**Six-axis robot arm for machine tending**

**Who needs it**
- Small press, turning and moulding shops, which mostly buy through an integrator.
- They want to stop loading blanks by hand, have little floor space and keep no robot technician.

**What it is**
- A general-purpose six-axis industrial robot arm. Its control cabinet is a separate project and joins by plug-in cables.

**Targets**
- Payload 3 kg; reach 950 mm from the first axis to the wrist centre.
- Repeatability 0.05 mm.
- At least 200°/s on every axis.
- Turns at least 150° each way from the front; the wrist bends at least 100° each way from straight.
- Mass 75 kg.
- Arm and cabinet run from single-phase 220 V, 50 Hz, 2 kVA.

**Fit**
- Bolts to a floor or a wall. The foot fits a 350 mm square mounting face.
- Tool face to ISO 9409-1-31.5-4-M5.

**Use and surroundings**
- Two shifts a day at full payload.
- Indoors, among dust and swarf. It isn't washed down.

**Safety and service**
- Every axis holds its place when power fails.
- If control fails at full speed, the three main axes must still be stopped at the ends of their travel.
- The arm knows its position after a month switched off.
- The integrator's fitter can change any motor on site without pulling out the wiring.

**Business**
- 300 a year.
- Middle price: cost matters, but a stopped machine costs the customer more.

**Our means**
- Own machining, sheet-metal, welding, painting and assembly shops. Outside suppliers for castings, forgings, mouldings, extrusions, gears, heat treatment, circuit boards and bought drives.

**Design reasoning**

**Loads from the brief**

The worst case is the arm stretched level with 3 kg at the flange. I budget 7.7 kg for the upper arm, 9.8 for the elbow, 5.1 for the forearm and 2.5 for the wrist. About the shoulder (J2) that gives 9.81 × (7.7 × 0.20 + 9.8 × 0.45 + 5.1 × 0.75 + 2.5 × 0.91 + 3 × 1.01) = 148 N m. On a wall, J1 also carries these 28 kg another 85 mm out, which makes 171 N m. The turret's own offset brings the estimate to 180.

**1. Link lengths: 45 mm over the reach**

J2 stands 85 mm before J1, the upper arm is 450 mm, and J3 to the wrist centre is √(438² + 140²) = 460 mm. Together they reach 995 mm. The 140 mm offset lifts the forearm over the J3 drive.

**2. The upper arm hangs on one side**

A forked shoulder would need a second bearing and a wider turret. Instead the arm is screwed to the J2 output on the far side, and the elbow returns to the middle plane. On a floor the overhang costs little: 20.4 kg sits 50 mm from the J2 seat, which tilts the bearing by 10 N m. On a wall, with the J2 axis upright, the arm's whole 148 N m tilts it. The reducer's own main bearings have to take both, and J1's the 2,225 N m of J2's stop; the maker has still to confirm that they can.

**3. A hollow waist**

A motor on J1's axis would block the cables. J1 therefore has a hollow 36:1 cycloidal reducer, driven through a 19:65 spur pair by a motor standing 52.5 mm off centre.

- The drum's inside radius is 89 mm. A 60 mm frame reaches 82.5 mm; an 80 mm frame would reach 92.5 and hit the wall.
- The 600 W motor gives 1.91 N m × 123 × 0.8 = 188 N m, just above the wall-mounted load.
- The gear flanks stay as hardened, so the pair needs 0.14 mm of backlash. At J1 that is 0.14 / 40.6 / 36 rad, or 0.1 mm at the wrist centre. When the aluminium ring runs 40 °C warmer, it parts the gears by up to 0.05 mm, which makes that 0.12 mm.

**4. J2 and J3 in line with their motors**

Each motor, adapter and reducer forms one cartridge in a barrel, with no belt or gear between. An O-ring and a lip seal in the adapter keep grease out of the motor.

| Axis | Drive | Rated / peak, N m | Static need |
|---|---|---|---|
| J2 | 750 W, cycloidal 121:1 | 167 / 412 | 148 |
| J3 | 400 W, strain wave 100:1 | 67 / 157 | about 49 |

**5. The J6 motor rides in the wrist**

Three motors at the elbow, with concentric shafts and bevel gears, would lighten the wrist. They would also fill the forearm's hollow and make the wrist axes drive one another. A 50 W motor in the wrist weighs 0.52 kg and costs J2 0.52 × 9.81 × 0.91 = 4.6 N m, which I accept.

J4 uses a belt so that cables can pass through its hollow drive tube. J5 uses one because its 94 mm motor and its reducer can't stand end to end in a 100 mm fork. J5 holds 16 N m; the payload at the flange asks 3 × 9.81 × 0.1 = 2.9 N m. J4 gives 18.6 and J6 7.8.

**6. Cast links**

An upper arm milled from solid would start as a 599 × 179 × 70 mm block of 20 kg. At 300 a year a pattern and cores are the better buy. The arm is a closed A356 box with 6 mm walls. Even J2's full 412 N m gives less than 10 MPa at the 106 mm waist (modulus about 50,000 mm³), and its stop, at 25 kN × 0.089 m, at most 45 of the 165 MPa at yield, so casting and stiffness set the wall.

The pedestal is ductile iron, because it holds the J1 stop. A casting void near the pin's hole could break that stop, so the foundry sets a feeder on its boss, tests every pedestal there by ultrasound and scraps those with a void. The neck and wrist body are simple enough to cut from 6061.

The foot plate (6061) and the J1 ring (A356) are aluminium too. In steel and grey iron they would bring the arm to 80 kg; this saves 1.02 dm³ × 5.15 kg/dm³ + 1.07 dm³ × 4.5 kg/dm³ = 10 kg.

- The J1 stop's 17 kN, taken at the tip of the ring's lug, bend it with 17,000 × 19 / 2,930 = 110 MPa. A356-T6 yields at 165, but the sum leaves out the notch at the lug's sharp root (change 3).
- J2's buffers, at 25 kN × 0.089 m, pull about 13 kN on one J1 carrier screw, so these are drawn to 18 kN. Bare heads would press the ring with 260 MPa; washers make that 130.
- The pedestal's M5 screws reach 9 mm into the foot plate. The anchor screws need hard washers.
- The plate gives three times as far as in steel, and the ring one and a half times as far as in iron. Whether the arm still settles quickly is to be tested.

**7. Stops that work without control**

- J1: a lug meets a Ø20 mild-steel pin in a polyurethane bush at 167°. The stretched arm brings an estimated 120 J; bending the pin by 7 mm takes that up at 17 kN. Pin and bush are then renewed.
- J2 and J3: the arm's flat sides meet polyurethane buffers on cast horns, 3° beyond the working ranges. The estimates are 125 J and 20 J.
- J4 to J6 are kept in range by the controller only.

**8. Twelve motor cables across moving joints**

Hollow J2 and J3 drives would rule out the in-line motors. The bundle leaves the turret through a duct, bends freely in the air to clips on the arm's far side, and enters the elbow through a second duct.

J1's travel comes from a loose turn in the pedestal, J4's from two turns in the neck, and J5's from a flat spiral under the fork's far cover. Every motor has a 24 V brake.

Two lithium cells keep the encoder counts. A month takes 6 × 0.1 mA × 720 h = 0.43 Ah, well within the 2.4 Ah or so of one AA cell.

**Making**

- Sand cast and machined: pedestal (ductile iron); J1 ring, turret, upper arm, elbow, fork, ducts and most covers (A356-T6). They need draft, cores with open ends, and stock on machined seats.
- Turned: neck, black ring, adapters, hub caps and J4 sleeve (6061); J1 sleeve, drive tube, trunnion, nose and tool flange (C45); stop pin (S235); cable guide (acetal).
- Milled: foot plate, wrist body and its cover, motor plates (6061); J1 index (C45).
- Hobbed and case-hardened: J1 gears (16MnCr5).
- Laser-cut, folded where needed: floor cover, box, frame and plug bracket (DC01).
- Bought: motors, reducers, belts, pulleys, bearings, seals, buffers, connectors, glands, clips and screws. The battery board is made to our drawing.

**Assembly and service**

1. Foot plate, floor cover, pedestal, J1 reducer, stop pin, gear wheel, ring, and J1 motor with its pinion.
2. Turret, lowered over that motor; then the J2 cartridge and upper arm.
3. Elbow, built on the bench with its J3 cartridge and J4 reducer, then screwed to the arm; the J4 motor follows from the rear.
4. Black ring and neck; then the fork with the wrist already in it.
5. The harness is drawn in joint by joint before the split grommets and glands close. Gauge pins set each axis to zero. Box and covers go on last.

The motors of J2 to J6, both belts and the cells lie behind covers. For the J1 motor the turret is lifted 180 mm, and slack in the pedestal lets the harness stay.

**Check against the brief**

| Target | Verdict |
|---|---|
| 3 kg | Static load met: J2 148 of 167 N m. Two shifts at full stretch to be tested; little continuous torque is left, and the life of the reducers and moving cables is still to be worked out |
| 950 mm | Met: 995 mm |
| 0.05 mm | To be tested, approaching from one side, as repeatability is measured; J1's gears alone have 0.1 mm of play at full reach, twice the target, and 0.12 when warm, which shows when the side changes |
| 200°/s | To be tested under load. J1's motor turns fastest, at 123 × 33.3 = 4,100 rpm of 5,000 |
| ±150° turn | Met: ±165° |
| ±100° wrist bend | Met: 115° and 120° |
| 75 kg | Met by calculation: about 70 kg, with 45 kg of it in base and turret; to be weighed |
| 220 V, 2 kVA | To be tested over a cycle; motor ratings add up to 2.0 kW before losses, so all at once would pass 2 kVA, and the cabinet must cap what they draw together |
| Floor or wall | Not shown for a wall: J1's 180 of 188 N m leaves 4%, on estimated masses and efficiency. Both must be measured before release; a loaded wall test is needed |
| 350 mm face | Met: foot plate 304 mm square; the connector box reaches 29 mm past the face, 21 mm above it |
| Tool face | Met: four M5 on a 31.5 mm circle, Ø40 spigot, Ø20 recess, Ø5 pin hole |
| Dust and swarf | Missed at J5, which has no seal (change 2). The other axes have lip seals, to be tested, and no sealing class is claimed |
| Holds without power | Brakes on all six motors; holding to be tested |
| Main axes stopped | To be tested by impact. The estimates leave out a motor that still drives: J1's peak of 564 N m adds 35 J over the pin's 7 mm, so all three stops must first be recalculated |
| Position after a month | Met by calculation |
| Motor change | Missed until change 1 is made: the harness stays in, but J1 needs a hoist, and J2 and J3 a propped arm, since the brake leaves with the motor |
| 300 a year | Processes suit it |
| Middle price | Not costed; quotes and shop hours must be added up before release |

Weak spots I accept: a bent J1 pin can be drawn only with the turret lifted, and some turret and neck screws need an angled key.

**Changes still to make**

The model that follows has none of these yet; all hold up its release.

1. Supply struts that lock J2 and J3, and posts that carry the lifted turret from the foot plate, so that on a wall it can't swing while J1's brake is out; work out their loads for floor and wall.
2. Seal J5 too; room must be found between fork and wrist, which stand 2 mm apart, while a lip seal like the nose's is 7 mm deep.
3. Fillet the root of the J1 ring's stop lug, above the bush, and work out its stress with the notch.

design.py (build123d, millimetres) builds the pieces and their assembly, and ends with product, the parts list, where each made piece names the folder of its shop programs. Its other words: bodies: what moves as one, the first standing still; joins: how the copies of a body hold; joints: a tree, each at 0 in the pose drawn; couples: gears, screws, belts and cables; cables: drawn only; order: each copy with the way it comes from, and how far; show: about six seconds of the product at work; stands: false if it is held, hung or bolted down; mounted: what a wall, door or bench holds; yearly: how many are made in a year; spec: the ratings, loads, sizes and flows of such a product; drives: what moves each axis; tools: tool points with their payload. Part 1 of 5:

FILE: design.py
"""Six-axis industrial robot arm, sold as 3 kg at 950 mm. Stretched, it reaches 995 from J1 to the wrist centre and 1095 to the flange. Forward is -x."""

import functools
from math import acos, asin, atan2, copysign, cos, degrees, hypot, pi, radians, sin, sqrt, tan
from typing import NamedTuple

from build123d import *


# ---------------------------------------------------------------- axes and pose
SHOULDER_X, SHOULDER_Z = -85, 355  # J2, from J1 and from the floor
UPPER_ARM = 450  # J2 to J3
ELBOW_OFFSET = 140  # J3 to the forearm's axis
FOREARM = 438  # J3 to the wrist centre, along the forearm
FLANGE_REACH = 100  # wrist centre to the tool flange
LEAN, RISE, PITCH = 30, 34.5, 55  # upper arm back from upright, forearm up from level, wrist down from straight
J2_RANGE, J3_RANGE, OVERRUN = (-60, 120), (-80, 62), 3  # the buffers are met so far beyond the ranges

# ---------------------------------------------------------------- shop standards
DRAFT = tan(radians(1.1))
LEAD_IN = 0.5
EDGE_BREAK = 0.4  # on cut edges that a hand meets; on the castings it is cut with the face, and not drawn
PLAY, EASY_PLAY = 0.03, 0.1  # off the diameter of a spigot: one that centres a drive, and any other
FLOAT = 0.3  # between the J5 bearing's inner ring and its shoulder
THREAD = {2.5: 0.45, 3: 0.5, 4: 0.7, 5: 0.8, 6: 1, 8: 1.25, 10: 1.5, 14: 2}
TAP_DRILL = {2.5: 2.05, 3: 2.5, 4: 3.3, 5: 4.2, 6: 5, 8: 6.8, 10: 8.5, 14: 12}
CLEARANCE = {2.5: 2.9, 3: 3.4, 4: 4.5, 5: 5.5, 6: 6.6, 8: 9, 10: 11, 14: 15.5}
CAP_HEAD = {2.5: (4.5, 2), 3: (5.5, 2.5), 4: (7, 3), 5: (8.5, 4), 6: (10, 5), 8: (13, 6), 10: (16, 8), 14: (21, 12)}  # head, key
DRILL_POINT, JIG_POINT = tan(radians(20)), tan(radians(31))  # drills of 140 degrees on the machines, and of 118 in a jig
REAM_TIGHT, REAM_LOOSE = -0.02, 0.03  # dowel holes and bearing seats
WASHER = {6: (6.4, 12, 1.6), 8: (8.4, 16, 1.6), 10: (10.5, 20, 2)}  # ISO 7089, 300 HV
ZERO_HOLE = 4 + REAM_LOOSE  # an axis stands at zero when a gauge pin goes through its two zero holes


def seat_for(d):
    """A seat that the lathe or an end mill finishes for a bought unit's pilot, at the middle of its tolerance."""
    return d + (0.08 if d > 100 else 0.02)


def on_x(x, way=1, y=0, z=0):
    return Plane((x, y, z), x_dir=(0, 1, 0), z_dir=(way, 0, 0))


def on_y(y, way=1, x=0, z=0):
    return Plane((x, y, z), x_dir=(1, 0, 0), z_dir=(0, way, 0))


def on_z(z, way=1, x=0, y=0):
    return Plane((x, y, z), x_dir=(1, 0, 0), z_dir=(0, 0, way))


def polar(r, angle):
    return r * cos(radians(angle)), r * sin(radians(angle))


def circle_of(count, d, start=0):
    return [polar(d / 2, start + 360 * k / count) for k in range(count)]


def corners_of(a, b):
    return [(a, b), (-a, b), (-a, -b), (a, -b)]


class Holes(NamedTuple):
    """A pattern of holes that start on a face, whose z points out of the metal."""

    face: Plane
    points: list
    d: float
    depth: float
    kind: str = "plain"  # or "tapped", "reamed"
    blind: bool = False
    sink: tuple = (0, 0)  # counterbore: diameter, depth
    on_to: float = 0  # where the drill goes on beyond the thread, as a passage
    point: float = DRILL_POINT

    @property
    def drill(self):
        return TAP_DRILL[self.d] if self.kind == "tapped" else self.d

    @property
    def drilled(self):
        """Depth of the drill's full diameter."""
        spare = {"plain": 0, "tapped": 2 * THREAD.get(self.d, 0), "reamed": 1}[self.kind]
        return max(self.depth + spare * self.blind, self.on_to)

    @property
    def from_behind(self):
        """The same through holes, as seen from the face where they come out."""
        behind = Plane(self.face.origin - self.face.z_dir * self.depth, self.face.x_dir, -self.face.z_dir)
        return self._replace(face=behind, points=[(x, -y) for x, y in self.points], sink=(0, 0))

    def spot_faced(self, d, height=3):
        """With a flat seat cut into the skin round each hole."""
        return self._replace(face=self.face.offset(height), depth=self.depth + height, sink=(d, height))

    @property
    def seats(self):
        """Where the screws' heads bear."""
        return [self.face.location * Pos(x, y, -self.sink[1]) for x, y in self.points]


class Bore(NamedTuple):
    """A stepped bore: (diameter, depth from the face) for each step. The steps in lead have a lead-in."""

    face: Plane
    steps: list
    lead: tuple = (0,)


def clear(face, points, size, depth, sink=(0, 0)):
    return Holes(face, points, CLEARANCE[size], depth, sink=sink)


def tapped(face, points, size, depth, blind=True):
    return Holes(face, points, size, depth, "tapped", blind)


def reamed(face, points, d, depth, blind=True):
    return Holes(face, points, d, depth, "reamed", blind)


def radial(r, angle, z):
    """A face on a drum about z, which looks outward."""
    return Plane((*polar(r, angle), z), x_dir=(0, 0, 1), z_dir=(*polar(1, angle), 0))


# ---------------------------------------------------------------- cable clips
class Clip(NamedTuple):
    """A P-clip. Its lower leg lies on z = 0, its bundle runs along y, and its screw stands on +x."""

    d: float
    width: float
    band: float
    liner: float
    screw: float
    reach: float  # from the bundle to the screw

    @property
    def centre(self):
        return self.band + self.liner + self.d / 2

    @property
    def legs(self):
        return 2 * self.band + 0.02


BASE_CLIP, ARM_CLIP = Clip(25, 15, 1, 1.8, 6, 24.5), Clip(20, 15, 1, 1.8, 6, 22)  # DIN 3016
ELBOW_CLIP, WRIST_CLIP, J6_CLIP = Clip(14, 10, 1.2, 0, 4, 15), Clip(12, 10, 1.2, 0, 4, 14), Clip(7, 10, 1.2, 0, 4, 12)  # nylon


# ---------------------------------------------------------------- servo motors
class Motor(NamedTuple):
    watts: int
    frame: float
    pilot: float
    circle: float
    screw: float
    shaft: float
    reach: float
    key: tuple  # width, height above the shaft
    flange: float
    lengths: tuple  # stator, brake, encoder
    grams: tuple  # stator, brake, encoder, rotor
    threaded: bool = False
    sealed: bool = False  # its shaft runs in grease, and has a lip seal

    @property
    def bolts(self):
        return circle_of(4, self.circle, 45)

    @property
    def holes(self):
        return clear(on_z(-self.flange, -1), self.bolts, self.screw, self.flange)

    def plug(self, encoder):
        """The middle of the power plug or of the encoder plug."""
        stator, brake, cap = self.lengths
        return Vector(PLUG_SIDE * (1 if encoder else -1), (self.frame + PLUG[1]) / 2, -stator - (brake + cap / 2 if encoder else brake / 2))


PLUG, PLUG_SIDE, MOTOR_PILOT_H = (12, 10, 14), 7, 3
J1_MOTOR = Motor(600, 60, 50, 70, 5, 14, 30, (5, 2), 7, (87, 28, 20), (1250, 400, 100, 450), sealed=True)
J2_MOTOR = Motor(750, 80, 70, 90, 6, 19, 35, (6, 2.5), 8, (84, 34, 22), (1850, 650, 150, 650))
J3_MOTOR = Motor(400, 60, 50, 70, 5, 14, 30, (5, 2), 7, (78, 30, 20), (900, 400, 100, 300))
BELT_MOTOR = Motor(100, 40, 30, 46, 4, 8, 25, (0, 0), 6, (52, 26, 16), (360, 190, 50, 100), threaded=True)
J6_MOTOR = Motor(50, 40, 30, 46, 3, 8, 25, (3, 1.2), 6, (42, 24, 14), (240, 180, 40, 60), sealed=True)


# ---------------------------------------------------------------- reducers
class Reducer(NamedTuple):
    """A closed unit. Its flange seats on z = 0 and its output looks along +z."""

    ratio: int
    case: list  # (diameter, from, to) of body, flange and neck
    bolts: list
    screw: float
    output: tuple  # diameter, from, face
    output_bolts: list
    output_screw: float
    shaft: tuple  # input: diameter, from, to

    @property
    def body(self):
        return self.case[0][0]

    @property
    def back(self):
        return self.case[0][1]

    @property
    def holes(self):
        low, high = self.case[1][1:]
        return clear(on_z(high) if high > 0 else on_z(low, -1), self.bolts, self.screw, high - low)


J1_CARRIER_BOLTS = [polar(57, pair + half) for pair in (60, 180, 300) for half in (-15, 15)]
J1_REDUCER = Reducer(36, [(150, -14, 0), (181, 0, 20), (150, 20, 38)], circle_of(12, 165, 15), 8, (140, -14, 44), J1_CARRIER_BOLTS, 8, (56, -12, 53))
J2_REDUCER = Reducer(121, [(124, -37, 0), (145, 0, 14), (122, 14, 22)], circle_of(12, 134, 15), 6, (105, -24, 28), circle_of(6, 74), 10, (32, -36, -4))
J3_REDUCER = Reducer(100, [(88, -24, 0), (109, 0, 12), (82, 12, 23)], circle_of(8, 98, 22.5), 5, (66, 2, 28), circle_of(6, 48), 6, (24, -23, 6))
J4_REDUCER = Reducer(50, [(74, -25.5, 0), (95, 0, 8), (74, 8, 16)], circle_of(12, 84), 3, (62, 2.3, 19), circle_of(8, 46), 4, (26, -31.5, 20))
J5_REDUCER = Reducer(80, [(60, -8, -6), (78, -6, 0), (62, 0, 14)], circle_of(8, 70, 22.5), 3, (46, 4, 17), circle_of(8, 27, 22.5), 3, (8, -18, 8))
J6_REDUCER = Reducer(80, [(54, -33, 0), (69, 0, 8), (42, 8, 10)], circle_of(8, 61, 22.5), 3, (36, -4, 11), circle_of(6, 13), 3, (14, -29, -3))
RUNNING_GAP = 0.45
J1_CARRIER_D, J1_CARRIER_T, J1_HOLLOW = 150, 5, 40
J1_WHEEL_BOLTS = circle_of(6, 48)
J4_HOLLOW, J4_INPUT_D, J4_INPUT_BOLTS = 21, 40, circle_of(6, 33)
J6_SINK, J6_RECESS, J6_DOWEL = (6, 4), 2, [polar(11, 30)]
O_RING_CORD, O_RING_GROOVE = 2, (2.7, 1.55)  # groove: width, depth
J1_O_RING, PILOT_O_RING_Z, O_RING_UNDER = 140, -6, 3.5  # a ring on a pilot has a bore so much under the pilot's size
J1_SEAL = (38, 50, 7)  # in the foot of the hollow input shaft, on the sleeve

# ---------------------------------------------------------------- foot plate and pedestal
FOOT_W, FOOT_T, FOOT_R = 304, 16, 42
FOOT_SEAT, FOOT_SPIGOT, FOOT_SPIGOT_H, FOOT_OPENING = 264, 263.8, 4, 200
FOOT_SCREWS = [(133, 104), (104, -133), (-133, -104), (-104, 133)]
ANCHOR_HOLES = clear(on_z(FOOT_T), [(y, x) for x, y in FOOT_SCREWS], 14, FOOT_T)
# To lift the robot, eye bolts take the levelling screws' places, and a four-leg sling is led up round the arm, folded to J2 = -45 and J3 = 60.
LEVELLING_TAPS = tapped(on_z(FOOT_T), FOOT_SCREWS, 14, FOOT_T, blind=False)
PEDESTAL_R, PEDESTAL_TOP, PEDESTAL_FLANGE_R, PEDESTAL_FLANGE_T = 137.5, 191, 151, 7
PEDESTAL_BORE_R, DECK_Z, DECK_T = 129, 112, 14
PEDESTAL_BOLTS = [polar(145, 54 + 36 * k) for k in range(8)]
FOOT_DOWEL = [polar(144, 72)]
PAD_X, PAD_W, PAD_TOP = 137, 146, 170
WINDOW, WINDOW_Z = (104, 58, 11), 66  # cable window: width, height, corner
FRAME_BOLTS = [(y, z) for y in (-58, 58) for z in (36, 156)]
# J1's stop: a lug under the ring meets a mild steel pin in a polyurethane bush at 167 degrees.
# The 120 J of the stretched arm at full speed bend the pin by 7 at 17 kN, which strains its wide boss of ductile iron to 200 MPa, against a yield of 320.
# Pin and bush are then drawn by the pin's thread, through the notch in the ring, and renewed
STOP_R, STOP_PIN, STOP_BUSH, STOP_BOSS, STOP_BOSS_TOP = 112, (20, 69), (19.4, 30, 35), (42, 64, 8), 143
STOP_PIN_HOLE = reamed(on_z(STOP_BOSS_TOP), [(-STOP_R, 0)], STOP_PIN[0] + REAM_LOOSE, STOP_PIN[1] - STOP_BUSH[2])._replace(point=JIG_POINT)
STOP_PIN_TAP = tapped(on_z(STOP_PIN[1]), [(0, 0)], 6, 9)
J1_ZERO_Z = 186
PEDESTAL_ZERO = reamed(radial(PEDESTAL_R - 2, 0, J1_ZERO_Z), [(0, 0)], ZERO_HOLE, 8, blind=False)
FOOT_TAPS = tapped(on_z(FOOT_T), PEDESTAL_BOLTS, 5, 10.5)
FLOOR_COVER, FLOOR_COVER_BOLTS = (250, 2), circle_of(4, 232, 45)
FLOOR_COVER_TAPS = tapped(on_z(FOOT_T + FOOT_SPIGOT_H), FLOOR_COVER_BOLTS, 6, FOOT_T + FOOT_SPIGOT_H, blind=False)
FLOOR_COVER_HOLES = clear(on_z(FLOOR_COVER[1]), FLOOR_COVER_BOLTS, 6, FLOOR_COVER[1])
CLIP_STUD, FLOOR_CLIP, SLACK_R = (6, 12), (52, 66), 82  # the harness lies round the floor, and its clip is reached through the window
CLIP_STUD_HOLE = Holes(on_z(FLOOR_COVER[1]), [(FLOOR_CLIP[0], FLOOR_CLIP[1] - BASE_CLIP.reach)], CLIP_STUD[0], FLOOR_COVER[1])
FOOT_PIN = reamed(on_z(FOOT_T), FOOT_DOWEL, 5 + REAM_TIGHT, 7)
PEDESTAL_HOLES = clear(on_z(FOOT_T + PEDESTAL_FLANGE_T), PEDESTAL_BOLTS, 5, PEDESTAL_FLANGE_T)
PEDESTAL_PIN = reamed(on_z(FOOT_T, -1), [(x, -y) for x, y in FOOT_DOWEL], 5 + REAM_LOOSE, PEDESTAL_FLANGE_T, blind=False)
PEDESTAL_SEAT = Bore(on_z(FOOT_T, -1), [(FOOT_SEAT, FOOT_SPIGOT_H + 1)])
DECK_BORE = Bore(on_z(DECK_Z), [(seat_for(J1_REDUCER.body), DECK_T + 1)])
DECK_FACE_D, DECK_RISE = 183, 3  # the machined ring stands above the cast deck
DECK_TAPS = tapped(on_z(DECK_Z), J1_REDUCER.bolts, 8, DECK_T, blind=False)
PAD_TAPS = tapped(on_x(PAD_X), FRAME_BOLTS, 5, 9)
EARTH_TAP = tapped(on_y(-PAD_W / 2 + 0.5, -1, 127, 158), [(0, 0)], 5, 10)
EARTH_SPOT = 12
VENT, BREATHER_L = tapped(on_y(-132, -1, 40, 62), [(0, 0)], 5, 11, blind=False), 6

# ---------------------------------------------------------------- connector box
BOX_T, FRAME_T, BEND_R = 2, 3, 2
GASKET_T, FRAME_WASHER = 1.5, (5.3, 10, 1)  # the frame is drawn down on four washers, which leaves the foam squeezed by a third
BOX_BACK, BOX_Z, BOX_H = 204, 96, 150
BOX_FRONT = PAD_X + FRAME_WASHER[2]
BOX_BOLTS = [(149, 31), (149, 141)]  # x, z
FRAME_H, FRAME_LEG, FRAME_W = 142, 22, PAD_W - 2 * BOX_T - 0.1
CLINCH = {5: (6.4, 8.7, 2)}  # self-clinching nuts: hole, body, height
BOX_END_W, CORNER_RELIEF = PAD_W - 2 * BOX_T - 1, 1
BOARD, BOARD_Z, BOARD_BOLTS, STANDOFF = (100, 58, 1.6), 133, corners_of(45, 24), (4.2, 10)
EARTH_STUD, LUG_T, LUG_L, LOCK_WASHER = (4, 12), 0.8, 16, (4.3, 8, 0.5)
BOARD_HEADER, BOARD_CELLS = (42, 0), [(10, 11), (10, -11)]  # the plug, and each cell's plus pole
HOLDER_PEGS = Holes(on_z(BOARD[2]), [(x + dx, y + dy) for x, y in BOARD_CELLS for dx, dy in ((-2.75, -6), (-49.23, 6))], 2.6, BOARD[2])


class Socket(NamedTuple):
    """A round socket with a tapped flange. It is fitted from inside the box, so that it stays on the harness"""

    y: float
    d: float  # the barrel, which passes the panel
    hole: float  # in the panel
    rear: float  # the body's diameter inside the box
    flange: tuple  # side, thickness
    pitch: float
    screw: float
    lengths: tuple  # behind the flange's face, before it
    bayonet: float = 0  # the circle over its three pins

    @property
    def bolts(self):
        return corners_of(self.pitch / 2, self.pitch / 2)

    @property
    def taps(self):
        return tapped(on_z(0), self.bolts, self.screw, self.flange[1], blind=False)


POWER_SOCKET = Socket(35, 57.15, 58, 52, (63.5, 4), 49.2, 4, (22, 22))  # MIL-DTL-5015 shell 36, thread 2 1/4-16
SIGNAL_SOCKET = Socket(-28, 31.75, 34, 28.5, (36.5, 3), 29.4, 3, (20, 14), 33.4)  # MIL-DTL-26482 shell 20
SOCKETS = POWER_SOCKET, SIGNAL_SOCKET

# ---------------------------------------------------------------- J1 ring and gears
# The flanks stay as hobbed and hardened, so each tooth is thinned by BACKLASH: the pair's 0.14 covers 0.08 of play in the centres,
# 0.05 of growth in the quench and 0.05 of run-out, and is 0.3 minutes of arc at J1
MODULE, PINION_TEETH, WHEEL_TEETH, BACKLASH = 1.25, 19, 65, 0.07
GEAR_CENTRES = MODULE * (PINION_TEETH + WHEEL_TEETH) / 2
WHEEL_T, WHEEL_RECESS, PINION_FACE, PINION_L, PINION_HUB = 13, 2, 14, 28, 20
PINION_KEY = 12  # a short key, which drives the hub only, so that no keyway runs under the teeth
PINION_WASHER = (5.3, 18, 2.5)
WHEEL_HOLES = clear(on_z(WHEEL_T - WHEEL_RECESS), J1_WHEEL_BOLTS, 4, WHEEL_T - WHEEL_RECESS)
CARRIER_Z, GEAR_Z = DECK_Z + J1_REDUCER.output[2], DECK_Z + J1_REDUCER.shaft[2]
RING_D, RING_TOP, RING_T, RING_HUB_R, RING_PILOT = 252, 196, 14, 85, 4
J4_SLEEVE, GLUE_GAP = (19, 1, 207), 0.15  # diameter, wall, length; a jig holds each sleeve true while its glue sets
J1_SLEEVE_D, J1_SLEEVE_BORE, J1_SLEEVE_L, J1_SLEEVE_SEAT, J1_SLEEVE_HEAD = 38.5, 33, 106, (39, 15), (42, 3)
J1_SLEEVE_LAND = 22  # from the lower end, for the seal's lip: induction-hardened to 55 HRC, plunge-ground to Ra 0.4 without lead, and left bright
GEAR_ROOM, PINION_ROOM = (92, 30), 28  # the pinion's room ends 3 inside the O-ring's groove
RING_UNDER = on_z(CARRIER_Z - RING_PILOT, -1)
RING_SEAT = Bore(RING_UNDER, [(seat_for(J1_CARRIER_D), RING_PILOT), GEAR_ROOM])
RING_SLEEVE_SEAT = Bore(on_z(RING_TOP), [(J1_SLEEVE_HEAD[0] + 0.4, J1_SLEEVE_HEAD[1]), (J1_SLEEVE_SEAT[0] + GLUE_GAP, J1_SLEEVE_SEAT[1])])
J1_MOTOR_O_RING = J1_MOTOR.pilot - 2 * O_RING_CORD  # lies in the corner of the motor's seat, where the pilot's end squeezes it and shuts the bath
RING_MOTOR_SEAT = Bore(on_z(RING_TOP, 1, GEAR_CENTRES), [(J1_MOTOR.pilot, MOTOR_PILOT_H + O_RING_GROOVE[1]), (PINION_ROOM, RING_TOP - CARRIER_Z)])
STOP_LUG, STOP_LUG_Z = (44, 20, 3, 101), 163  # length, width, corner, middle
RING_HOLES = clear(on_z(RING_TOP), J1_CARRIER_BOLTS, 8, RING_TOP - CARRIER_Z, (17, 9 + WASHER[8][2]))  # washers keep the heads from sinking into the aluminium
# One dowel, on the line through the gears' centres, fixes their distance; its hole is cut with the motor's seat. The pilot holds the ring across that line.
CARRIER_DOWEL, CARRIER_PINS, CARRIER_PIN_OUT = (8, 30), [polar(57, 180)], 9  # it stands so far out of the ring
RING_CARRIER_PINS = reamed(on_z(RING_TOP), CARRIER_PINS, CARRIER_DOWEL[0] + REAM_TIGHT, RING_TOP - CARRIER_Z, blind=False)
CARRIER_PIN_HOLES = reamed(on_z(J1_REDUCER.output[2]), CARRIER_PINS, CARRIER_DOWEL[0] + 0.02, 10, blind=False)
RING_NOTCH, RING_NOTCH_AT = (48, 34, 12), Rot(0, 0, 165) * Pos(STOP_R + 7, 0)  # stands over the stop pin at J1 = 15
RING_MOTOR_TAPS = tapped(on_z(RING_TOP, 1, GEAR_CENTRES), J1_MOTOR.bolts, 5, 10.5)
# The gears run in a bath of 45 g of fluid grease. It is pumped in at the floor until it comes out of the outlet, which opens 10 up the wheel's teeth.
GREASE_R, GREASE_THREAD, GREASE_PLUG_L, GREASE_WAYS = 75, 6, 6, [(124, 161), (60, 173)]  # angle and level of inlet and outlet
GREASE_PORTS = [polar(GREASE_R, angle) for angle, _ in GREASE_WAYS]
RING_GREASE_TAPS = [tapped(on_z(RING_TOP), [port], GREASE_THREAD, 10)._replace(on_to=RING_TOP - z) for port, (_, z) in zip(GREASE_PORTS, GREASE_WAYS)]
RING_PLUG_TAPS = [tapped(radial(RING_HUB_R + 1, *way), [(0, 0)], GREASE_THREAD, 9)._replace(on_to=RING_HUB_R + 2 - GEAR_ROOM[0] / 2) for way in GREASE_WAYS]
TURRET_BOLTS, TURRET_DOWEL = circle_of(12, 236)[1:], [(118, 0)]
RING_TAPS = tapped(on_z(RING_TOP), TURRET_BOLTS, 8, RING_T, blind=False)
RING_PIN = reamed(on_z(RING_TOP), TURRET_DOWEL, 6 + REAM_TIGHT, 8)

# ---------------------------------------------------------------- cable ducts
# One stands on the turret and one on the elbow. Each leads the harness out past the upper arm, and its gland aims it across the joint's axis.
# From there it bends freely in the air to a clip on the arm's far side.
DUCT_D, DUCT_BORE, DUCT_L, DUCT_BEND, DUCT_NOSE = 40, 28, 136, 26, 16  # DUCT_L: from the joint's axis
DUCT_SEAT_Y, DUCT_Y, CABLE_WAY = 58, 156, 36
DUCT_FOOT, DUCT_BOLTS, DUCT_SEAT_D = (74, 6), [polar(31, angle) for angle in (0, 110, -110)], 76
TURRET_DUCT_ANGLE, ELBOW_DUCT_ANGLE = 49, -105
GROMMET_BORE, GROMMET_L, GROMMET_COLLAR, GROMMET_SQUEEZE = 19, 10, (41, 3), 0.5
GLAND_THREAD, GLAND_HEX, GLAND_H = (32, 1.5, 8), (36, 7.4), 31  # M32 x 1.5 and its length; across flats, height
DUCT_TOP = DUCT_Y - DUCT_SEAT_Y
DUCT_HOLES = clear(on_z(DUCT_FOOT[1]), DUCT_BOLTS, 5, DUCT_FOOT[1]).spot_faced(10, 6)
DUCT_RECESS = Bore(on_z(0, -1), [(GROMMET_COLLAR[0] + 2, GROMMET_COLLAR[1] - GROMMET_SQUEEZE)], ())
DUCT_MOUTH = Bore(on_x(-DUCT_BEND - DUCT_NOSE, -1, 0, DUCT_TOP), [(GLAND_THREAD[0], 11), (GLAND_THREAD[0] - GLAND_THREAD[1], 14)], ())


def duct_foot(axis, angle):
    """The duct's seat, from the joint's axis as a face at the seat's height."""
    return Plane(axis.location * Rot(0, 0, angle) * Pos(DUCT_L, 0))


# ---------------------------------------------------------------- turret and shoulder cover
TURRET_FLANGE_R, TURRET_UNDER, TURRET_FLANGE_TOP = 154, 193, 204
DRUM_R, TURRET_WALL = 96, 7
DRUM_BACK, DRUM_BACK_WALL = 47, 12  # flat on the far side, where the upper arm swings
DRUM_BACK_FOOT = 25  # the fillet under the flat, which spreads the pull of J2's front stop into the flange
CROWN_AT, CROWN_TILT, CROWN_ROUND, BARREL_BLEND = (12, 0, 388), 24, 6, 14
CROWN = [(0, 4), (74, -2, 14), (124, -46), (330, -100)]  # radius, height
BOSS_X, BOSS_R, BOSS_SHOULDER, BOSS_TOP, BOSS_BLEND = 107, 26, 265, 284, 5
BARREL_R, BARREL_NEAR_R, BARREL_NEAR, JOINT_R, JOINT_Y = 87, 82, -112, 84.5, 50
REBATE_D, REBATE_H = 156, 2
COVER_REBATE = REBATE_H - 0.3  # a round cover bears only on its spigot's end, where the screws are, and its lip stands clear
J2_MARK, J2_ZERO_R = (173, 93, 26), 88  # zero mark on turret and arm: angle, radius, width
SHOULDER_COVER = (BARREL_NEAR_R, 36, 65, 13)  # radius, height, radius of the flat, height of the bevel
COVER_WALL, NOTCH_D = 4.5, 16
SHOULDER_BOLTS = circle_of(4, 146)
SHOULDER_COVER_HOLES = clear(on_z(SHOULDER_COVER[1]), SHOULDER_BOLTS, 5, SHOULDER_COVER[1], (NOTCH_D, 23))
INDEX, INDEX_X, INDEX_BOLTS = (14, 34, 12), 145, [(0, -11), (0, 11)]  # hangs under the flange, and holds J1's zero hole
J2_FAR, J2_NEAR = on_y(JOINT_Y, 1, SHOULDER_X, SHOULDER_Z), on_y(BARREL_NEAR - REBATE_H, -1, SHOULDER_X, SHOULDER_Z)
TURRET_DUCT = duct_foot(on_y(DUCT_SEAT_Y, 1, SHOULDER_X, SHOULDER_Z), TURRET_DUCT_ANGLE)
TURRET_SEAT = Bore(on_z(TURRET_UNDER, -1), [(RING_D, RING_TOP - TURRET_UNDER)])
TURRET_HOLES = clear(on_z(TURRET_FLANGE_TOP), TURRET_BOLTS, 8, TURRET_FLANGE_TOP - RING_TOP)
TURRET_PIN = reamed(on_z(RING_TOP, -1), TURRET_DOWEL, 6 + REAM_LOOSE, 5)
INDEX_HOLES = clear(on_z(TURRET_FLANGE_TOP, 1, INDEX_X), INDEX_BOLTS, 6, TURRET_FLANGE_TOP - TURRET_UNDER)
OVER_FOOT = DRUM_BACK_FOOT / 2  # holes that cut into the fillet under the flat begin so far out
TURRET_GREASE_HOLES = Holes(on_z(TURRET_FLANGE_TOP + OVER_FOOT), GREASE_PORTS, 18, TURRET_FLANGE_TOP + OVER_FOOT - RING_TOP)
TURRET_ZERO = reamed(J2_FAR.offset(-2), [polar(J2_ZERO_R, -J2_MARK[0])], ZERO_HOLE, 8)
J2_BORE = Bore(J2_FAR, [(seat_for(J2_REDUCER.body), 26)])
J2_TAPS = tapped(J2_FAR, J2_REDUCER.bolts, 6, 13)
SHOULDER_TAPS = tapped(J2_NEAR, SHOULDER_BOLTS, 5, 10.5)
TURRET_CABLE_WAY = Bore(TURRET_DUCT, [(CABLE_WAY, DUCT_SEAT_Y - DRUM_BACK + DRUM_BACK_WALL + 1)])
TURRET_DUCT_TAPS = tapped(TURRET_DUCT, DUCT_BOLTS, 5, 11.5)
# The harness is clipped to the turret, over J1's sleeve, so that it rises with the turret and draws its slack from the pedestal
TURRET_CLIP_BOSS, TURRET_CLIP_SEAT = 16, on_y(BASE_CLIP.centre, -1, -BASE_CLIP.reach, 214)
TURRET_CLIP_HOLE = clear(TURRET_CLIP_SEAT, [(0, 0)], BASE_CLIP.screw, DRUM_BACK - 1 - BASE_CLIP.centre).from_behind.spot_faced(12, OVER_FOOT + 1)
INDEX_TAPS = tapped(on_z(INDEX[2]), INDEX_BOLTS, 6, INDEX[2], blind=False)
INDEX_ZERO = reamed(on_x(INDEX[0] / 2, 1, 0, J1_ZERO_Z - TURRET_UNDER + INDEX[2]), [(0, 0)], ZERO_HOLE, INDEX[0], blind=False)


# ---------------------------------------------------------------- motor adapters
# Each shuts its reducer's grease in, with an O-ring on its spigot and a lip seal on the input, and leaves the motor dry.
class Adapter(NamedTuple):
    motor: Motor
    d: float
    spigot: float
    bolts: list
    screw: float
    seal: tuple

    @property
    def holes(self):
        return clear(on_z(0, -1), self.bolts, self.screw, ADAPTER_T)

    @property
    def taps(self):
        """Blind where they lie inside the spigot."""
        return tapped(on_z(0, -1), self.motor.bolts, self.motor.screw, ADAPTER_T, blind=self.motor.circle < self.spigot)


ADAPTER_T, ADAPTER_SPIGOT_H, ADAPTER_O_RING_Z = 10, 8, 14.5
J2_ADAPTER = Adapter(J2_MOTOR, 122, 100, circle_of(4, 111), 6, (J2_REDUCER.shaft[0], 47, 7))
J3_ADAPTER = Adapter(J3_MOTOR, 86, 60, circle_of(4, 75), 5, (J3_REDUCER.shaft[0], 40, 7))

# ---------------------------------------------------------------- upper arm
ARM_NEAR, ARM_FAR, ARM_BEVELS, ARM_WALL = 54, 124, (16, 6), 6  # bevels: near, far
ARM_PARTING = (ARM_NEAR + ARM_FAR) / 2
WAIST = [(77, 15), (53, 265), (59, 440)]  # half width, distance from J2
LOWER_HUB_R, UPPER_HUB_R = 85, 64
OUTPUT_Y = JOINT_Y + J2_REDUCER.output[2]
HUB_FLOOR, HUB_CEILING, HUB_OPENING = 88, 117, 96
J3_MARK, J3_ZERO_R = (197, 73, 15), 68.5  # zero mark on arm and elbow
ARM_MARKS = [(0, J2_MARK, J2_ZERO_R), (UPPER_ARM, J3_MARK, J3_ZERO_R)]
CAP_D, CAP_T, CAP_SPIGOT_H, CAP_RECESS, CAP_BOLTS = 122, 4, 3, 88, circle_of(4, 108, 45)
J2_DOWEL, J3_DOWEL, ARM_DOWEL_OUT = [polar(42, 30)], [polar(25, 30)], 7  # tight in the arm, so that no press bears on a reducer's bearings
LOWER_HUB, UPPER_HUB = on_y(ARM_NEAR, -1), on_y(ARM_NEAR, -1, 0, UPPER_ARM)
HUBS_FAR = [on_y(ARM_FAR, 1, 0, z) for z in (0, UPPER_ARM)]
ARM_SEATS = [Bore(LOWER_HUB, [(150, 20), (seat_for(J2_REDUCER.output[0]), OUTPUT_Y - ARM_NEAR)], (0, 1)),
             Bore(UPPER_HUB, [(114, 20), (seat_for(J3_REDUCER.output[0]), OUTPUT_Y - ARM_NEAR)], (0, 1))]
ARM_OPENINGS = [Bore(face, [(HUB_OPENING, ARM_FAR - HUB_FLOOR)]) for face in HUBS_FAR]
ARM_TAPS = [tapped(face, CAP_BOLTS, 4, ARM_FAR - HUB_CEILING, blind=False) for face in HUBS_FAR]
J2_OUTPUT_HOLES = clear(on_y(HUB_FLOOR), J2_REDUCER.output_bolts, 10, HUB_FLOOR - OUTPUT_Y)
J3_OUTPUT_HOLES = clear(on_y(HUB_FLOOR, 1, 0, UPPER_ARM), J3_REDUCER.output_bolts, 6, HUB_FLOOR - OUTPUT_Y)
ARM_PINS = [reamed(on_y(OUTPUT_Y, -1, 0, z), [(x, -y) for x, y in pin], 6 + REAM_TIGHT, HUB_FLOOR - OUTPUT_Y + 2, blind=False)
            for z, pin in ((0, J2_DOWEL), (UPPER_ARM, J3_DOWEL))]
HUB_BOSS, HUB_RECESS = (22, 2.5), (24, 5)  # round the holes that hold the casting on the mill
ARM_FIXTURE = clear(on_y(HUB_FLOOR + HUB_BOSS[1]), [(0, 0), (0, -UPPER_ARM)], 8, HUB_FLOOR + HUB_BOSS[1] - OUTPUT_Y)
CAP_HOLES = clear(on_z(CAP_T), CAP_BOLTS, 4, CAP_T)
ARM_ZEROS = [reamed(on_y(ARM_NEAR + 1, -1, 0, z), [polar(r, mark[0])], ZERO_HOLE, ARM_PARTING - ARM_NEAR - 1, blind=False) for z, mark, r in ARM_MARKS]
# J2 is greased under the lower hub cap with the arm upright: in at the lower port, which leads through to the input, until it comes out of the upper one
J2_GREASE_PORTS = circle_of(2, 48, 90)
J2_GREASE_TAPS = [tapped(on_z(J2_REDUCER.output[2]), [port], GREASE_THREAD, 10)._replace(on_to=depth)
                  for port, depth in zip(J2_GREASE_PORTS, (J2_REDUCER.output[2] - J2_REDUCER.output[1], 20))]
ARM_GREASE_HOLES = Holes(on_y(HUB_FLOOR), J2_GREASE_PORTS, 16, HUB_FLOOR - OUTPUT_Y)
ARM_CLIPS_Z, ARM_BOSS, ARM_SPOT = (238, 268), (16, 11), (14, 0.5)  # from J2; the bosses inside the far wall, and their spot faces: diameter, depth
ARM_POST = (10, 20, 10)  # carries a clip: across flats, length, stud
ARM_POST_TAPS = tapped(on_y(ARM_FAR), [(ARM_CLIP.reach, -z) for z in ARM_CLIPS_Z], ARM_CLIP.screw, ARM_BOSS[1], blind=False)._replace(sink=ARM_SPOT)
ARM_EARTH = tapped(on_y(ARM_FAR), [(38, -sum(ARM_CLIPS_Z) / 2)], EARTH_STUD[0], ARM_BOSS[1], blind=False)._replace(sink=ARM_SPOT)


# ---------------------------------------------------------------- stops of J2 and J3
# Cast horns carry polyurethane buffers, which the flat sides of the upper arm meet squarely.
# The stretched arm at full speed brings 125 J to J2's and 20 J to J3's, and squeezes them by half at 25 kN and 7 kN.
class Buffer(NamedTuple):
    d: float
    height: float
    screw: float
    stud: float


class Stop(NamedTuple):
    buffer: Buffer
    seat: Plane  # looks at the arm, with its x toward the far side
    root: float  # the y where the horn begins
    heel: list  # its corners behind the seat, in x and z
    taper: float = 1  # how much of the heel is left at its top

    @property
    def half(self):
        return self.buffer.d / 2 + HORN_RIM

    @property
    def top(self):
        return self.seat.origin.Y + self.buffer.d / 2

    @property
    def taps(self):
        return tapped(self.seat, [(0, 0)], self.buffer.screw, self.buffer.stud + 2)._replace(point=JIG_POINT)


J2_BUFFER, J3_BUFFER, HORN_RIM, HORN_STOCK = Buffer(40, 25, 8, 14), Buffer(20, 15, 6, 10), 2, 2
HORN_SUNK, J2_FILLET, J3_FILLET = 2, 12, 10  # a horn that stands out of a wall begins inside it, and is filleted round its root
J2_STRIKE, J2_STRIKE_Y, J3_STRIKES, J3_STRIKE_Y, ANVIL = 89, 88, (60, 41), 80, (22, 64, 4)  # from the joint, along the arm; the arm's wall is thicker at J2's


def shank_side(side, y, z):
    """A face on the shank's front (side = -1) or rear, which looks out of the metal."""
    arc = Edge.make_three_point_arc(*WAIST)
    rise = arc.arc_center.Y - z
    run = sqrt(arc.radius ** 2 - rise ** 2)
    return Plane((side * (arc.arc_center.X - run), y, z), x_dir=(0, 1, 0), z_dir=(side * run, 0, rise))


def j2_seat(side, limit):
    swing = Pos(SHOULDER_X, 0, SHOULDER_Z) * Rot(0, side * OVERRUN - limit, 0)
    return Plane(swing * shank_side(side, J2_STRIKE_Y, J2_STRIKE).offset(J2_BUFFER.height).reverse().location)


def j3_seat(side, limit, strike):
    swing = Rot(0, limit - side * OVERRUN, 0) * Pos(0, 0, -UPPER_ARM)
    return Plane(swing * shank_side(side, J3_STRIKE_Y, UPPER_ARM - strike).offset(J3_BUFFER.height).reverse().location)


J2_STOPS = [Stop(J2_BUFFER, j2_seat(-1, J2_RANGE[1]), J2_STRIKE_Y - J2_BUFFER.d / 2, [(-118, 198), (-78, 198)]),
            Stop(J2_BUFFER, j2_seat(1, J2_RANGE[0]), DRUM_BACK - HORN_SUNK, [(63, 258), (80, 290)], 0.5)]
J3_STOPS = [Stop(J3_BUFFER, j3_seat(-1, J3_RANGE[1], J3_STRIKES[0]), JOINT_Y - HORN_SUNK, [(-96.5, 54), (-80, 78)]),
            Stop(J3_BUFFER, j3_seat(1, J3_RANGE[0], J3_STRIKES[1]), JOINT_Y - HORN_SUNK, [(40, 90), (61, 90)])]


# ---------------------------------------------------------------- elbow
ELBOW_FRONT, ELBOW_REAR, ELBOW_HALF, ELBOW_WALL = -126, 67, 60, 6
ELBOW_TOP, ELBOW_BOTTOM, ELBOW_BEVEL = 63, -64, 18  # about the forearm's axis
ELBOW_FACETS = {1: (71, 13), -1: (60.5, 44)}  # the upper and the lower corners run out toward the ring: radius at the front, angle
WEB = [(-97, 100), (-100, 30), (-50, -34), (36, -34), (60, 4), (66, 70), (66, 100)]  # x, z
WEB_BEVEL = 13
WEB_EDGE = 1  # a bevel cast on the far edge, where the horns leave a cutter no room
J3_BARREL_R, J3_NEAR_R, J3_NEAR, J3_REBATE_D = 65, 63, -92, 120
ELBOW_COVER, ELBOW_BOLTS = (J3_NEAR_R, 27, 50, 10), circle_of(4, 111)
ELBOW_COVER_HOLES = clear(on_z(ELBOW_COVER[1]), ELBOW_BOLTS, 4, ELBOW_COVER[1], (14, 15))
REAR_SKIRT, REAR_BEVEL, REAR_DOME = 16, 10, [(47.4, 25), (43, 36, 10), (27, 50, 10), (0, 50)]
REAR_DOME_INSIDE = [(43, 10), (38.5, 33.5, 10), (24, 45.5, 10), (0, 45.5)]
REAR_BOLTS = [(y, z) for y in (-47, 47) for z in (44, -50)]
REAR_COVER_HOLES = clear(on_z(REAR_SKIRT + REAR_BEVEL), REAR_BOLTS, 4, REAR_SKIRT + REAR_BEVEL, (9, 14))
J4_SEAT_X, J4_WALL_X, LEDGE_X, LEDGE = -96, -84, 44, (14, 38, 20)  # ledge: length, from the middle, half height
J3_FAR, J4_FRONT = on_y(JOINT_Y), on_x(ELBOW_FRONT, -1, 0, ELBOW_OFFSET)
J3_BORE = Bore(J3_FAR, [(J3_REDUCER.body, 24)])
J3_TAPS = tapped(J3_FAR, J3_REDUCER.bolts, 5, 10)
ELBOW_MARK_W, ELBOW_MARK_NEAR = 26, -40
ELBOW_ZERO = reamed(J3_FAR.offset(-2), [polar(J3_ZERO_R, -J3_MARK[0])], ZERO_HOLE, 8)
J4_ZERO = [polar(55, 15)]
ELBOW_ROLL_ZERO = reamed(J4_FRONT, J4_ZERO, ZERO_HOLE, 5)
ELBOW_TAPS = tapped(on_y(J3_NEAR - REBATE_H, -1), ELBOW_BOLTS, 4, 11.5)
J4_SEAL = (80, 100, 10)
J4_BORE = Bore(J4_FRONT, [(J4_SEAL[1], 10.5), (98, J4_SEAT_X - ELBOW_FRONT), (J4_REDUCER.body, J4_WALL_X - ELBOW_FRONT + 1)], (0, 2))
J4_TAPS = tapped(on_x(J4_SEAT_X, -1, 0, ELBOW_OFFSET), J4_REDUCER.bolts, 3, 9)
REAR_TAPS = tapped(on_x(ELBOW_REAR, 1, 0, ELBOW_OFFSET), REAR_BOLTS, 4, 9.5)
J4_PLATE_BOLTS = corners_of(46, 10)
LEDGE_TAPS = tapped(on_x(LEDGE_X, 1, 0, ELBOW_OFFSET), J4_PLATE_BOLTS, 4, 9.5)
ACCESSORY_TAPS = tapped(on_z(ELBOW_OFFSET + ELBOW_TOP - 2.3), [(x, y) for x in (-80, 5) for y in (-28, 28)], 8, 11, blind=False)
ACCESSORY_SPOT = 16
ELBOW_DUCT, ELBOW_DUCT_WALL = duct_foot(on_y(DUCT_SEAT_Y), ELBOW_DUCT_ANGLE), 10
ELBOW_CABLE_WAY = Bore(ELBOW_DUCT.offset(ELBOW_HALF - DUCT_SEAT_Y), [(DUCT_SEAT_D, ELBOW_HALF - DUCT_SEAT_Y), (CABLE_WAY, ELBOW_HALF - DUCT_SEAT_Y + ELBOW_DUCT_WALL + 1)], (0, 1))
ELBOW_DUCT_TAPS = tapped(ELBOW_DUCT, DUCT_BOLTS, 5, ELBOW_DUCT_WALL, blind=False)
# Inside the far wall a clip on a post keeps the wrist's four cables off J4's drive tube. The duct's foot covers its thread
ELBOW_POST, ELBOW_CLIP_SLANT = (7, 10, 6), 45  # across flats, length, stud; the cables' way, from the duct's line toward the rear
ELBOW_POST_TAP = tapped(ELBOW_DUCT, [polar(33, 67)], ELBOW_CLIP.screw, ELBOW_DUCT_WALL, blind=False)

# ---------------------------------------------------------------- belt drives, HTD 3M
BELT_PITCH, BELT_W, BELT_BACK, BELT_LAND = 3, 6, 0.8, 0.38
BELT_TOOTH = [(0.35, 1.15), (0.75, 0.8), (1.0, 0)]  # half a tooth: along the belt, below the land
PULLEY_RIM, PULLEY_FACE, SET_SCREW, SHAFT_FLAT = 1, 7.3, (3, 4), 0.5
J4_BELT_OUT, J5_BELT_OUT = 19.5, 20.3  # from the motor's flange
J4_BELT_TEETH, J5_BELT_TEETH = 54, 106
J4_BEARING = J5_BEARING = (25, 37, 7)  # 6805, greased for life, with a contact seal on each side


class Pulley(NamedTuple):
    """Its teeth are centred on z = 0, and z points away from the motor. The two of a drive have their one flange on opposite sides."""

    teeth: int
    bore: float
    flange: int  # its side
    hub: tuple = ()  # diameter, from, to
    flats: float = SHAFT_FLAT

    @property
    def screw_faces(self):
        """Through the axis, square to each other, in the hub if there is one."""
        z = (self.hub[1] + self.hub[2]) / 2 if self.hub else 0
        return [Plane((0, 0, z), x_dir=(0, 0, 1), z_dir=(1, side, 0)) for side in (-1, 1)]


# A belt is laid over the pulley with the inner flange; the other pulley then slides into it, and is locked at its hub, beside the belt.
LARGE_PULLEY, SMALL_PULLEY = Pulley(36, J4_BEARING[0], 1, (33, 4.5, 11.5), 0), Pulley(20, BELT_MOTOR.shaft, -1, (15, -10.5, -4.5))
J5_INPUT_PULLEY, J5_MOTOR_PULLEY = Pulley(24, J5_REDUCER.shaft[0], -1), Pulley(24, BELT_MOTOR.shaft, 1, (15, -8.2, -3.5))
PULLEYS = {"Large pulley": LARGE_PULLEY, "Small pulley": SMALL_PULLEY, "J5 input pulley": J5_INPUT_PULLEY, "J5 motor pulley": J5_MOTOR_PULLEY}
J4_TEETH, J5_TEETH = (LARGE_PULLEY.teeth, SMALL_PULLEY.teeth), (J5_INPUT_PULLEY.teeth, J5_MOTOR_PULLEY.teeth)


def pitch_radius(teeth):
    return teeth * BELT_PITCH / (2 * pi)


def belt_centres(teeth, first, second):
    r1, r2, centres = pitch_radius(first), pitch_radius(second), teeth * BELT_PITCH / 2
    for _ in range(20):
        slant = asin((r1 - r2) / centres)
        centres = (teeth * BELT_PITCH - r1 * (pi + 2 * slant) - r2 * (pi - 2 * slant)) / (2 * cos(slant))
    return centres


J4_CENTRES = belt_centres(J4_BELT_TEETH, *J4_TEETH)
J5_CENTRES = belt_centres(J5_BELT_TEETH, *J5_TEETH)
TENSION = 1  # a motor slides so far each way

J4_PLATE_T, J4_PLATE_BAR, J4_PLATE_LEG, J4_PLATE_LIFT = 8, (102, 52), (46, 60), 3.5  # it is lifted so far over the housing's rear rim
J4_PLATE_HOLES = clear(on_z(J4_PLATE_T), J4_PLATE_BOLTS, 4, J4_PLATE_T)
J4_PLATE_SEAT = Bore(on_z(J4_PLATE_T), [(J4_BEARING[1] + REAM_LOOSE, J4_PLATE_T)])
J4_BEARING_Z = (J4_PLATE_T - J4_BEARING[2]) / 2  # its outer ring floats in the plate
J4_MOTOR_SLOTS = clear(on_z(J4_PLATE_T, 1, 0, -J4_CENTRES), BELT_MOTOR.bolts, 4, J4_PLATE_T)
BRACKET_T, INLINE_Z, INLINE_H, INLINE_ENDS = 1.5, 37, 6.9, (-11, 14)  # plugs in the wrist's cables, parted to change the J4 belt
INLINE_POLES, INLINE_PLACES = 6, {(4, False): -16.5, (5, False): -5.5, (5, True): 5.5, (4, True): 16.5}  # (motor, encoder): place across
POST, POST_AT_PLATE = (7, 35, 6), (WRIST_CLIP.reach, 20)  # carries the clip behind the sleeve: across flats, length, stud
J4_POST_TAP = tapped(on_z(J4_PLATE_T), [POST_AT_PLATE], WRIST_CLIP.screw, J4_PLATE_T, blind=False)
J4_INPUT_X = J4_SEAT_X - J4_REDUCER.shaft[1]
TUBE_D, TUBE_BORE, TUBE_FLANGE, TUBE_RECESS, TUBE_L = 26.4, 21, (46, 4), 2, 140
TUBE_HOLES = clear(on_z(TUBE_FLANGE[1]), J4_INPUT_BOLTS, 3, TUBE_FLANGE[1])

# ---------------------------------------------------------------- black ring and neck
J4_OUTPUT_X = J4_SEAT_X - J4_REDUCER.output[2]
BLACK_D, BLACK_FROM, BLACK_TO = 120, 12, 34  # from the reducer's output face
BLACK_RECESS, BLACK_FLOOR, NECK_PILOT, NECK_SPIGOT_H, NECK_BORE = 2, 15, 84, 3, 78
BLACK_SEAT, NECK_SPIGOT = seat_for(J4_REDUCER.output[0]), NECK_PILOT - EASY_PLAY
NECK_L, NECK_D, NECK_REAR, NECK_FRONT = 81, 90, (118, 11), (114, 12)
NECK_BOLTS, NECK_DOWEL = circle_of(12, 102), [polar(51, 105)]
BLACK_HOLES = clear(on_z(BLACK_FLOOR), J4_REDUCER.output_bolts, 4, BLACK_FLOOR)
BLACK_TAPS = tapped(on_z(BLACK_TO), NECK_BOLTS, 5, 10.5)
BLACK_PIN = reamed(on_z(BLACK_TO), NECK_DOWEL, 4 + REAM_TIGHT, 6)
BLACK_ZERO = reamed(on_z(BLACK_TO), J4_ZERO, ZERO_HOLE, BLACK_TO - BLACK_FROM, blind=False)
NECK_ZERO = reamed(on_z(0, -1), [(x, -y) for x, y in J4_ZERO], ZERO_HOLE, NECK_REAR[1], blind=False)
NECK_REAR_HOLES = clear(on_z(NECK_REAR[1]), NECK_BOLTS, 5, NECK_REAR[1])
NECK_FRONT_HOLES = clear(on_z(NECK_L - NECK_FRONT[1], -1), NECK_BOLTS, 5, NECK_FRONT[1])
NECK_PINS = [reamed(on_z(0, -1), [(x, -y) for x, y in NECK_DOWEL], 4 + REAM_LOOSE, 5), reamed(on_z(NECK_L), NECK_DOWEL, 4 + REAM_LOOSE, 5)]

# ---------------------------------------------------------------- fork, about the wrist centre
HEAD_R, CHEEK_HALF, CHEEK_BLEND, FORK_HALF, SLOT_HALF, SLOT_END = 52, 44, 30, 50, 37, 93
FORK_REAR = FOREARM + J4_OUTPUT_X - BLACK_TO - NECK_L
FORK_FLANGE_X, FORK_CONE_X, FORK_WALL = FORK_REAR - 13, 118, 6
J5_SEAT_Y, J5_MOTOR_Y = 44, 37
SIDE_BOLTS = [(-45.5, 0), (90, 38), (90, -38), (187, 38), (187, -38)]
NEAR_CHEEK, FAR_CHEEK = on_y(-FORK_HALF, -1), on_y(FORK_HALF)
CHEEK_SINK, CHEEK_T = FORK_HALF - J5_SEAT_Y, FORK_HALF - SLOT_HALF
TRUNNION_FLANGE, TRUNNION_PILOT, TRUNNION_BORE, TRUNNION_BOLTS = (56, CHEEK_SINK), 38, 19, circle_of(4, 47, 45)
TRUNNION_SPIGOT = TRUNNION_PILOT - 0.3  # the trunnion takes its place from the bearing before it is screwed tight
J5_BORE = Bore(NEAR_CHEEK, [(80, CHEEK_SINK), (J5_REDUCER.case[2][0], CHEEK_T + 1)], (0, 1))
TRUNNION_SEAT = Bore(FAR_CHEEK, [(58, CHEEK_SINK), (TRUNNION_PILOT, CHEEK_T + 1)], (0, 1))
J5_TAPS = tapped(on_y(-J5_SEAT_Y, -1), J5_REDUCER.bolts, 3, CHEEK_T - CHEEK_SINK, blind=False)
TRUNNION_TAPS = tapped(on_y(J5_SEAT_Y), TRUNNION_BOLTS, 3, CHEEK_T - CHEEK_SINK, blind=False)
SIDE_TAPS = [tapped(face, SIDE_BOLTS, 3, 7) for face in (NEAR_CHEEK, FAR_CHEEK)]
FORK_BORE = Bore(on_x(FORK_REAR), [(NECK_PILOT, NECK_SPIGOT_H + 1)])
FORK_TAPS = tapped(on_x(FORK_REAR), NECK_BOLTS, 5, 9.3)
FORK_PIN = reamed(on_x(FORK_REAR), [(x, -y) for x, y in NECK_DOWEL], 4 + REAM_TIGHT, 6)
WINDOW_X, NEAR_WINDOW, FAR_WINDOW, PLATE_POCKET = 129, (57, 44, 4.5), (57, 64, 6.5), (46, 70, 4.5)
J5_PLATE, J5_PLATE_T, J5_PLATE_BOLTS = (42, 68), 11, [(0, -28), (0, 28)]
J5_PLATE_TAPS = tapped(on_y(-J5_SEAT_Y, -1, J5_CENTRES), J5_PLATE_BOLTS, 4, CHEEK_T - CHEEK_SINK, blind=False)
J5_PLATE_SLOTS = clear(on_z(J5_PLATE_T), J5_PLATE_BOLTS, 4, J5_PLATE_T)
J5_PLATE_HOLES = clear(on_z(J5_PLATE_T), BELT_MOTOR.bolts, 4, J5_PLATE_T)
J5_PLATE_BORE = Bore(on_z(0, -1), [(BELT_MOTOR.pilot, J5_PLATE_T)])
TRUNNION_HOLES = clear(on_z(TRUNNION_FLANGE[1]), TRUNNION_BOLTS, 3, TRUNNION_FLANGE[1], (6, 3.2))  # the heads lie under the floor of the cables' spiral
J5_ZERO = [(44, 24)]  # under the far side cover
FORK_ZERO = reamed(FAR_CHEEK, J5_ZERO, ZERO_HOLE, CHEEK_T, blind=False)
DUST_PLUG = (4.2, 6, 7, 1.5)  # shuts that hole: shank, its length, head, its height
FORK_CLIP, CHEEK_CLIP = (178, 0), (72, 18)  # x and z of the cables in the clips, inside the near cheek and outside the far one
FORK_CLIP_TAP = tapped(on_y(-SLOT_HALF), [(FORK_CLIP[0], WRIST_CLIP.reach - FORK_CLIP[1])], WRIST_CLIP.screw, CHEEK_T, blind=False)
FORK_KEY_HOLE = Holes(FAR_CHEEK, FORK_CLIP_TAP.points, 9, CHEEK_T)
CHEEK_CLIP_TAP = tapped(FAR_CHEEK, [(CHEEK_CLIP[0], J6_CLIP.reach - CHEEK_CLIP[1])], J6_CLIP.screw, 8)
SIDE_RIM, SIDE_PANEL, SIDE_WALL, SIDE_END = 12, 18, 4, FORK_FLANGE_X - 0.5
PANEL_FOOT, PANEL_FLANK, PANEL_ROUND = (36, 29), 8, 10  # foot: head radius, half width
SLOPE = [(134, SIDE_PANEL), (SIDE_END, 6)]  # x, height
SIDE_HOLES = clear(on_z(SIDE_RIM), SIDE_BOLTS, 3, SIDE_RIM, (6.5, 8))

# ---------------------------------------------------------------- wrist, about the wrist centre
WRIST_FRONT, WRIST_REAR, WRIST_HALF, WRIST_H, WRIST_R = -65, 54, 35, 82, 2
WRIST_POCKET, WRIST_POCKET_Y = (46, 68, 10.5), 2
# The cable guide turns with the wrist inside the trunnion. Its foot shuts the motor's room, and its slot carries the inner end of the spiral of J6's cables.
GUIDE_D, GUIDE_BORE, GUIDE_L, GUIDE_FOOT, GUIDE_SLOT = 18.5, 14.5, 32.5, (35.5, 1.7), (4.5, 8.5)
GUIDE_Y, GUIDE_PRESS = 26, 0.08
J6_BACK_X, J5_OUTPUT_Y = WRIST_FRONT - J6_REDUCER.back, J5_SEAT_Y - J5_REDUCER.output[2]
WRIST_J6_BORE = Bore(on_x(WRIST_FRONT, -1), [(J6_REDUCER.body, J6_BACK_X - WRIST_FRONT + 1)])
WRIST_J6_TAPS = tapped(on_x(WRIST_FRONT, -1), J6_REDUCER.bolts, 3, 7)
WRIST_J5_SEAT = Bore(on_y(-WRIST_HALF, -1), [(64, 5.5), (J5_REDUCER.output[0], WRIST_HALF - J5_OUTPUT_Y)], (0, 1))
WRIST_BEARING_SEAT = Bore(on_y(WRIST_HALF), [(J5_BEARING[1] + REAM_TIGHT, J5_BEARING[2]), (GUIDE_FOOT[0], WRIST_HALF - GUIDE_Y), (33.5, 11)])
WRIST_J5_HOLES = clear(on_y(WRIST_POCKET_Y - WRIST_POCKET[0] / 2), J5_REDUCER.output_bolts, 3, 6, (6, 3))
WRIST_BOLTS = corners_of(30, 36)
WRIST_TAPS = tapped(on_x(WRIST_REAR), WRIST_BOLTS, 3, 7)
WRIST_ZERO = reamed(on_y(WRIST_HALF), J5_ZERO, ZERO_HOLE, 4)
CHANNEL, CHANNEL_X = (18, 5, 1.6, 20), 20  # rubber that holds J6's cables against its motor: width, height, back, length
LID_T, LID_H, LID_DOME, LID_BEVEL, LID_POCKET = 4, 16, (60, 70, 14), 4, (53, 63, 10.5, 12)
LID_PLATE = (2 * WRIST_HALF, WRIST_H - 2, 4)
LID_HOLES = clear(on_z(LID_T), WRIST_BOLTS, 3, LID_T)
NOSE_D, NOSE_L = 55, 20.5  # leaves 6.5 of the flange's spigot free for a tool's collar
NOSE_SEAL, NOSE_SEAL_DEPTH, NOSE_BOLTS = (30, 42, 7), 11, circle_of(4, 48)
NOSE_HOLES = clear(on_z(NOSE_L), NOSE_BOLTS, 2.5, NOSE_L, (5, 4.5))
# Tool flange ISO 9409-1-31.5-4-M5
TOOL_D, TOOL_HEAD, TOOL_RECESS = 40, 10, (20, 8)
TOOL_L = FLANGE_REACH + WRIST_FRONT - J6_REDUCER.output[2] + J6_RECESS
TOOL_TAPS = tapped(on_z(TOOL_L), circle_of(4, 31.5, 45), 5, 6.5)
TOOL_PIN = reamed(on_z(TOOL_L), [(0, 15.75)], 5, 6)
TOOL_HOLES = clear(on_z(TOOL_L - TOOL_RECESS[1]), J6_REDUCER.output_bolts, 3, TOOL_L - TOOL_RECESS[1])
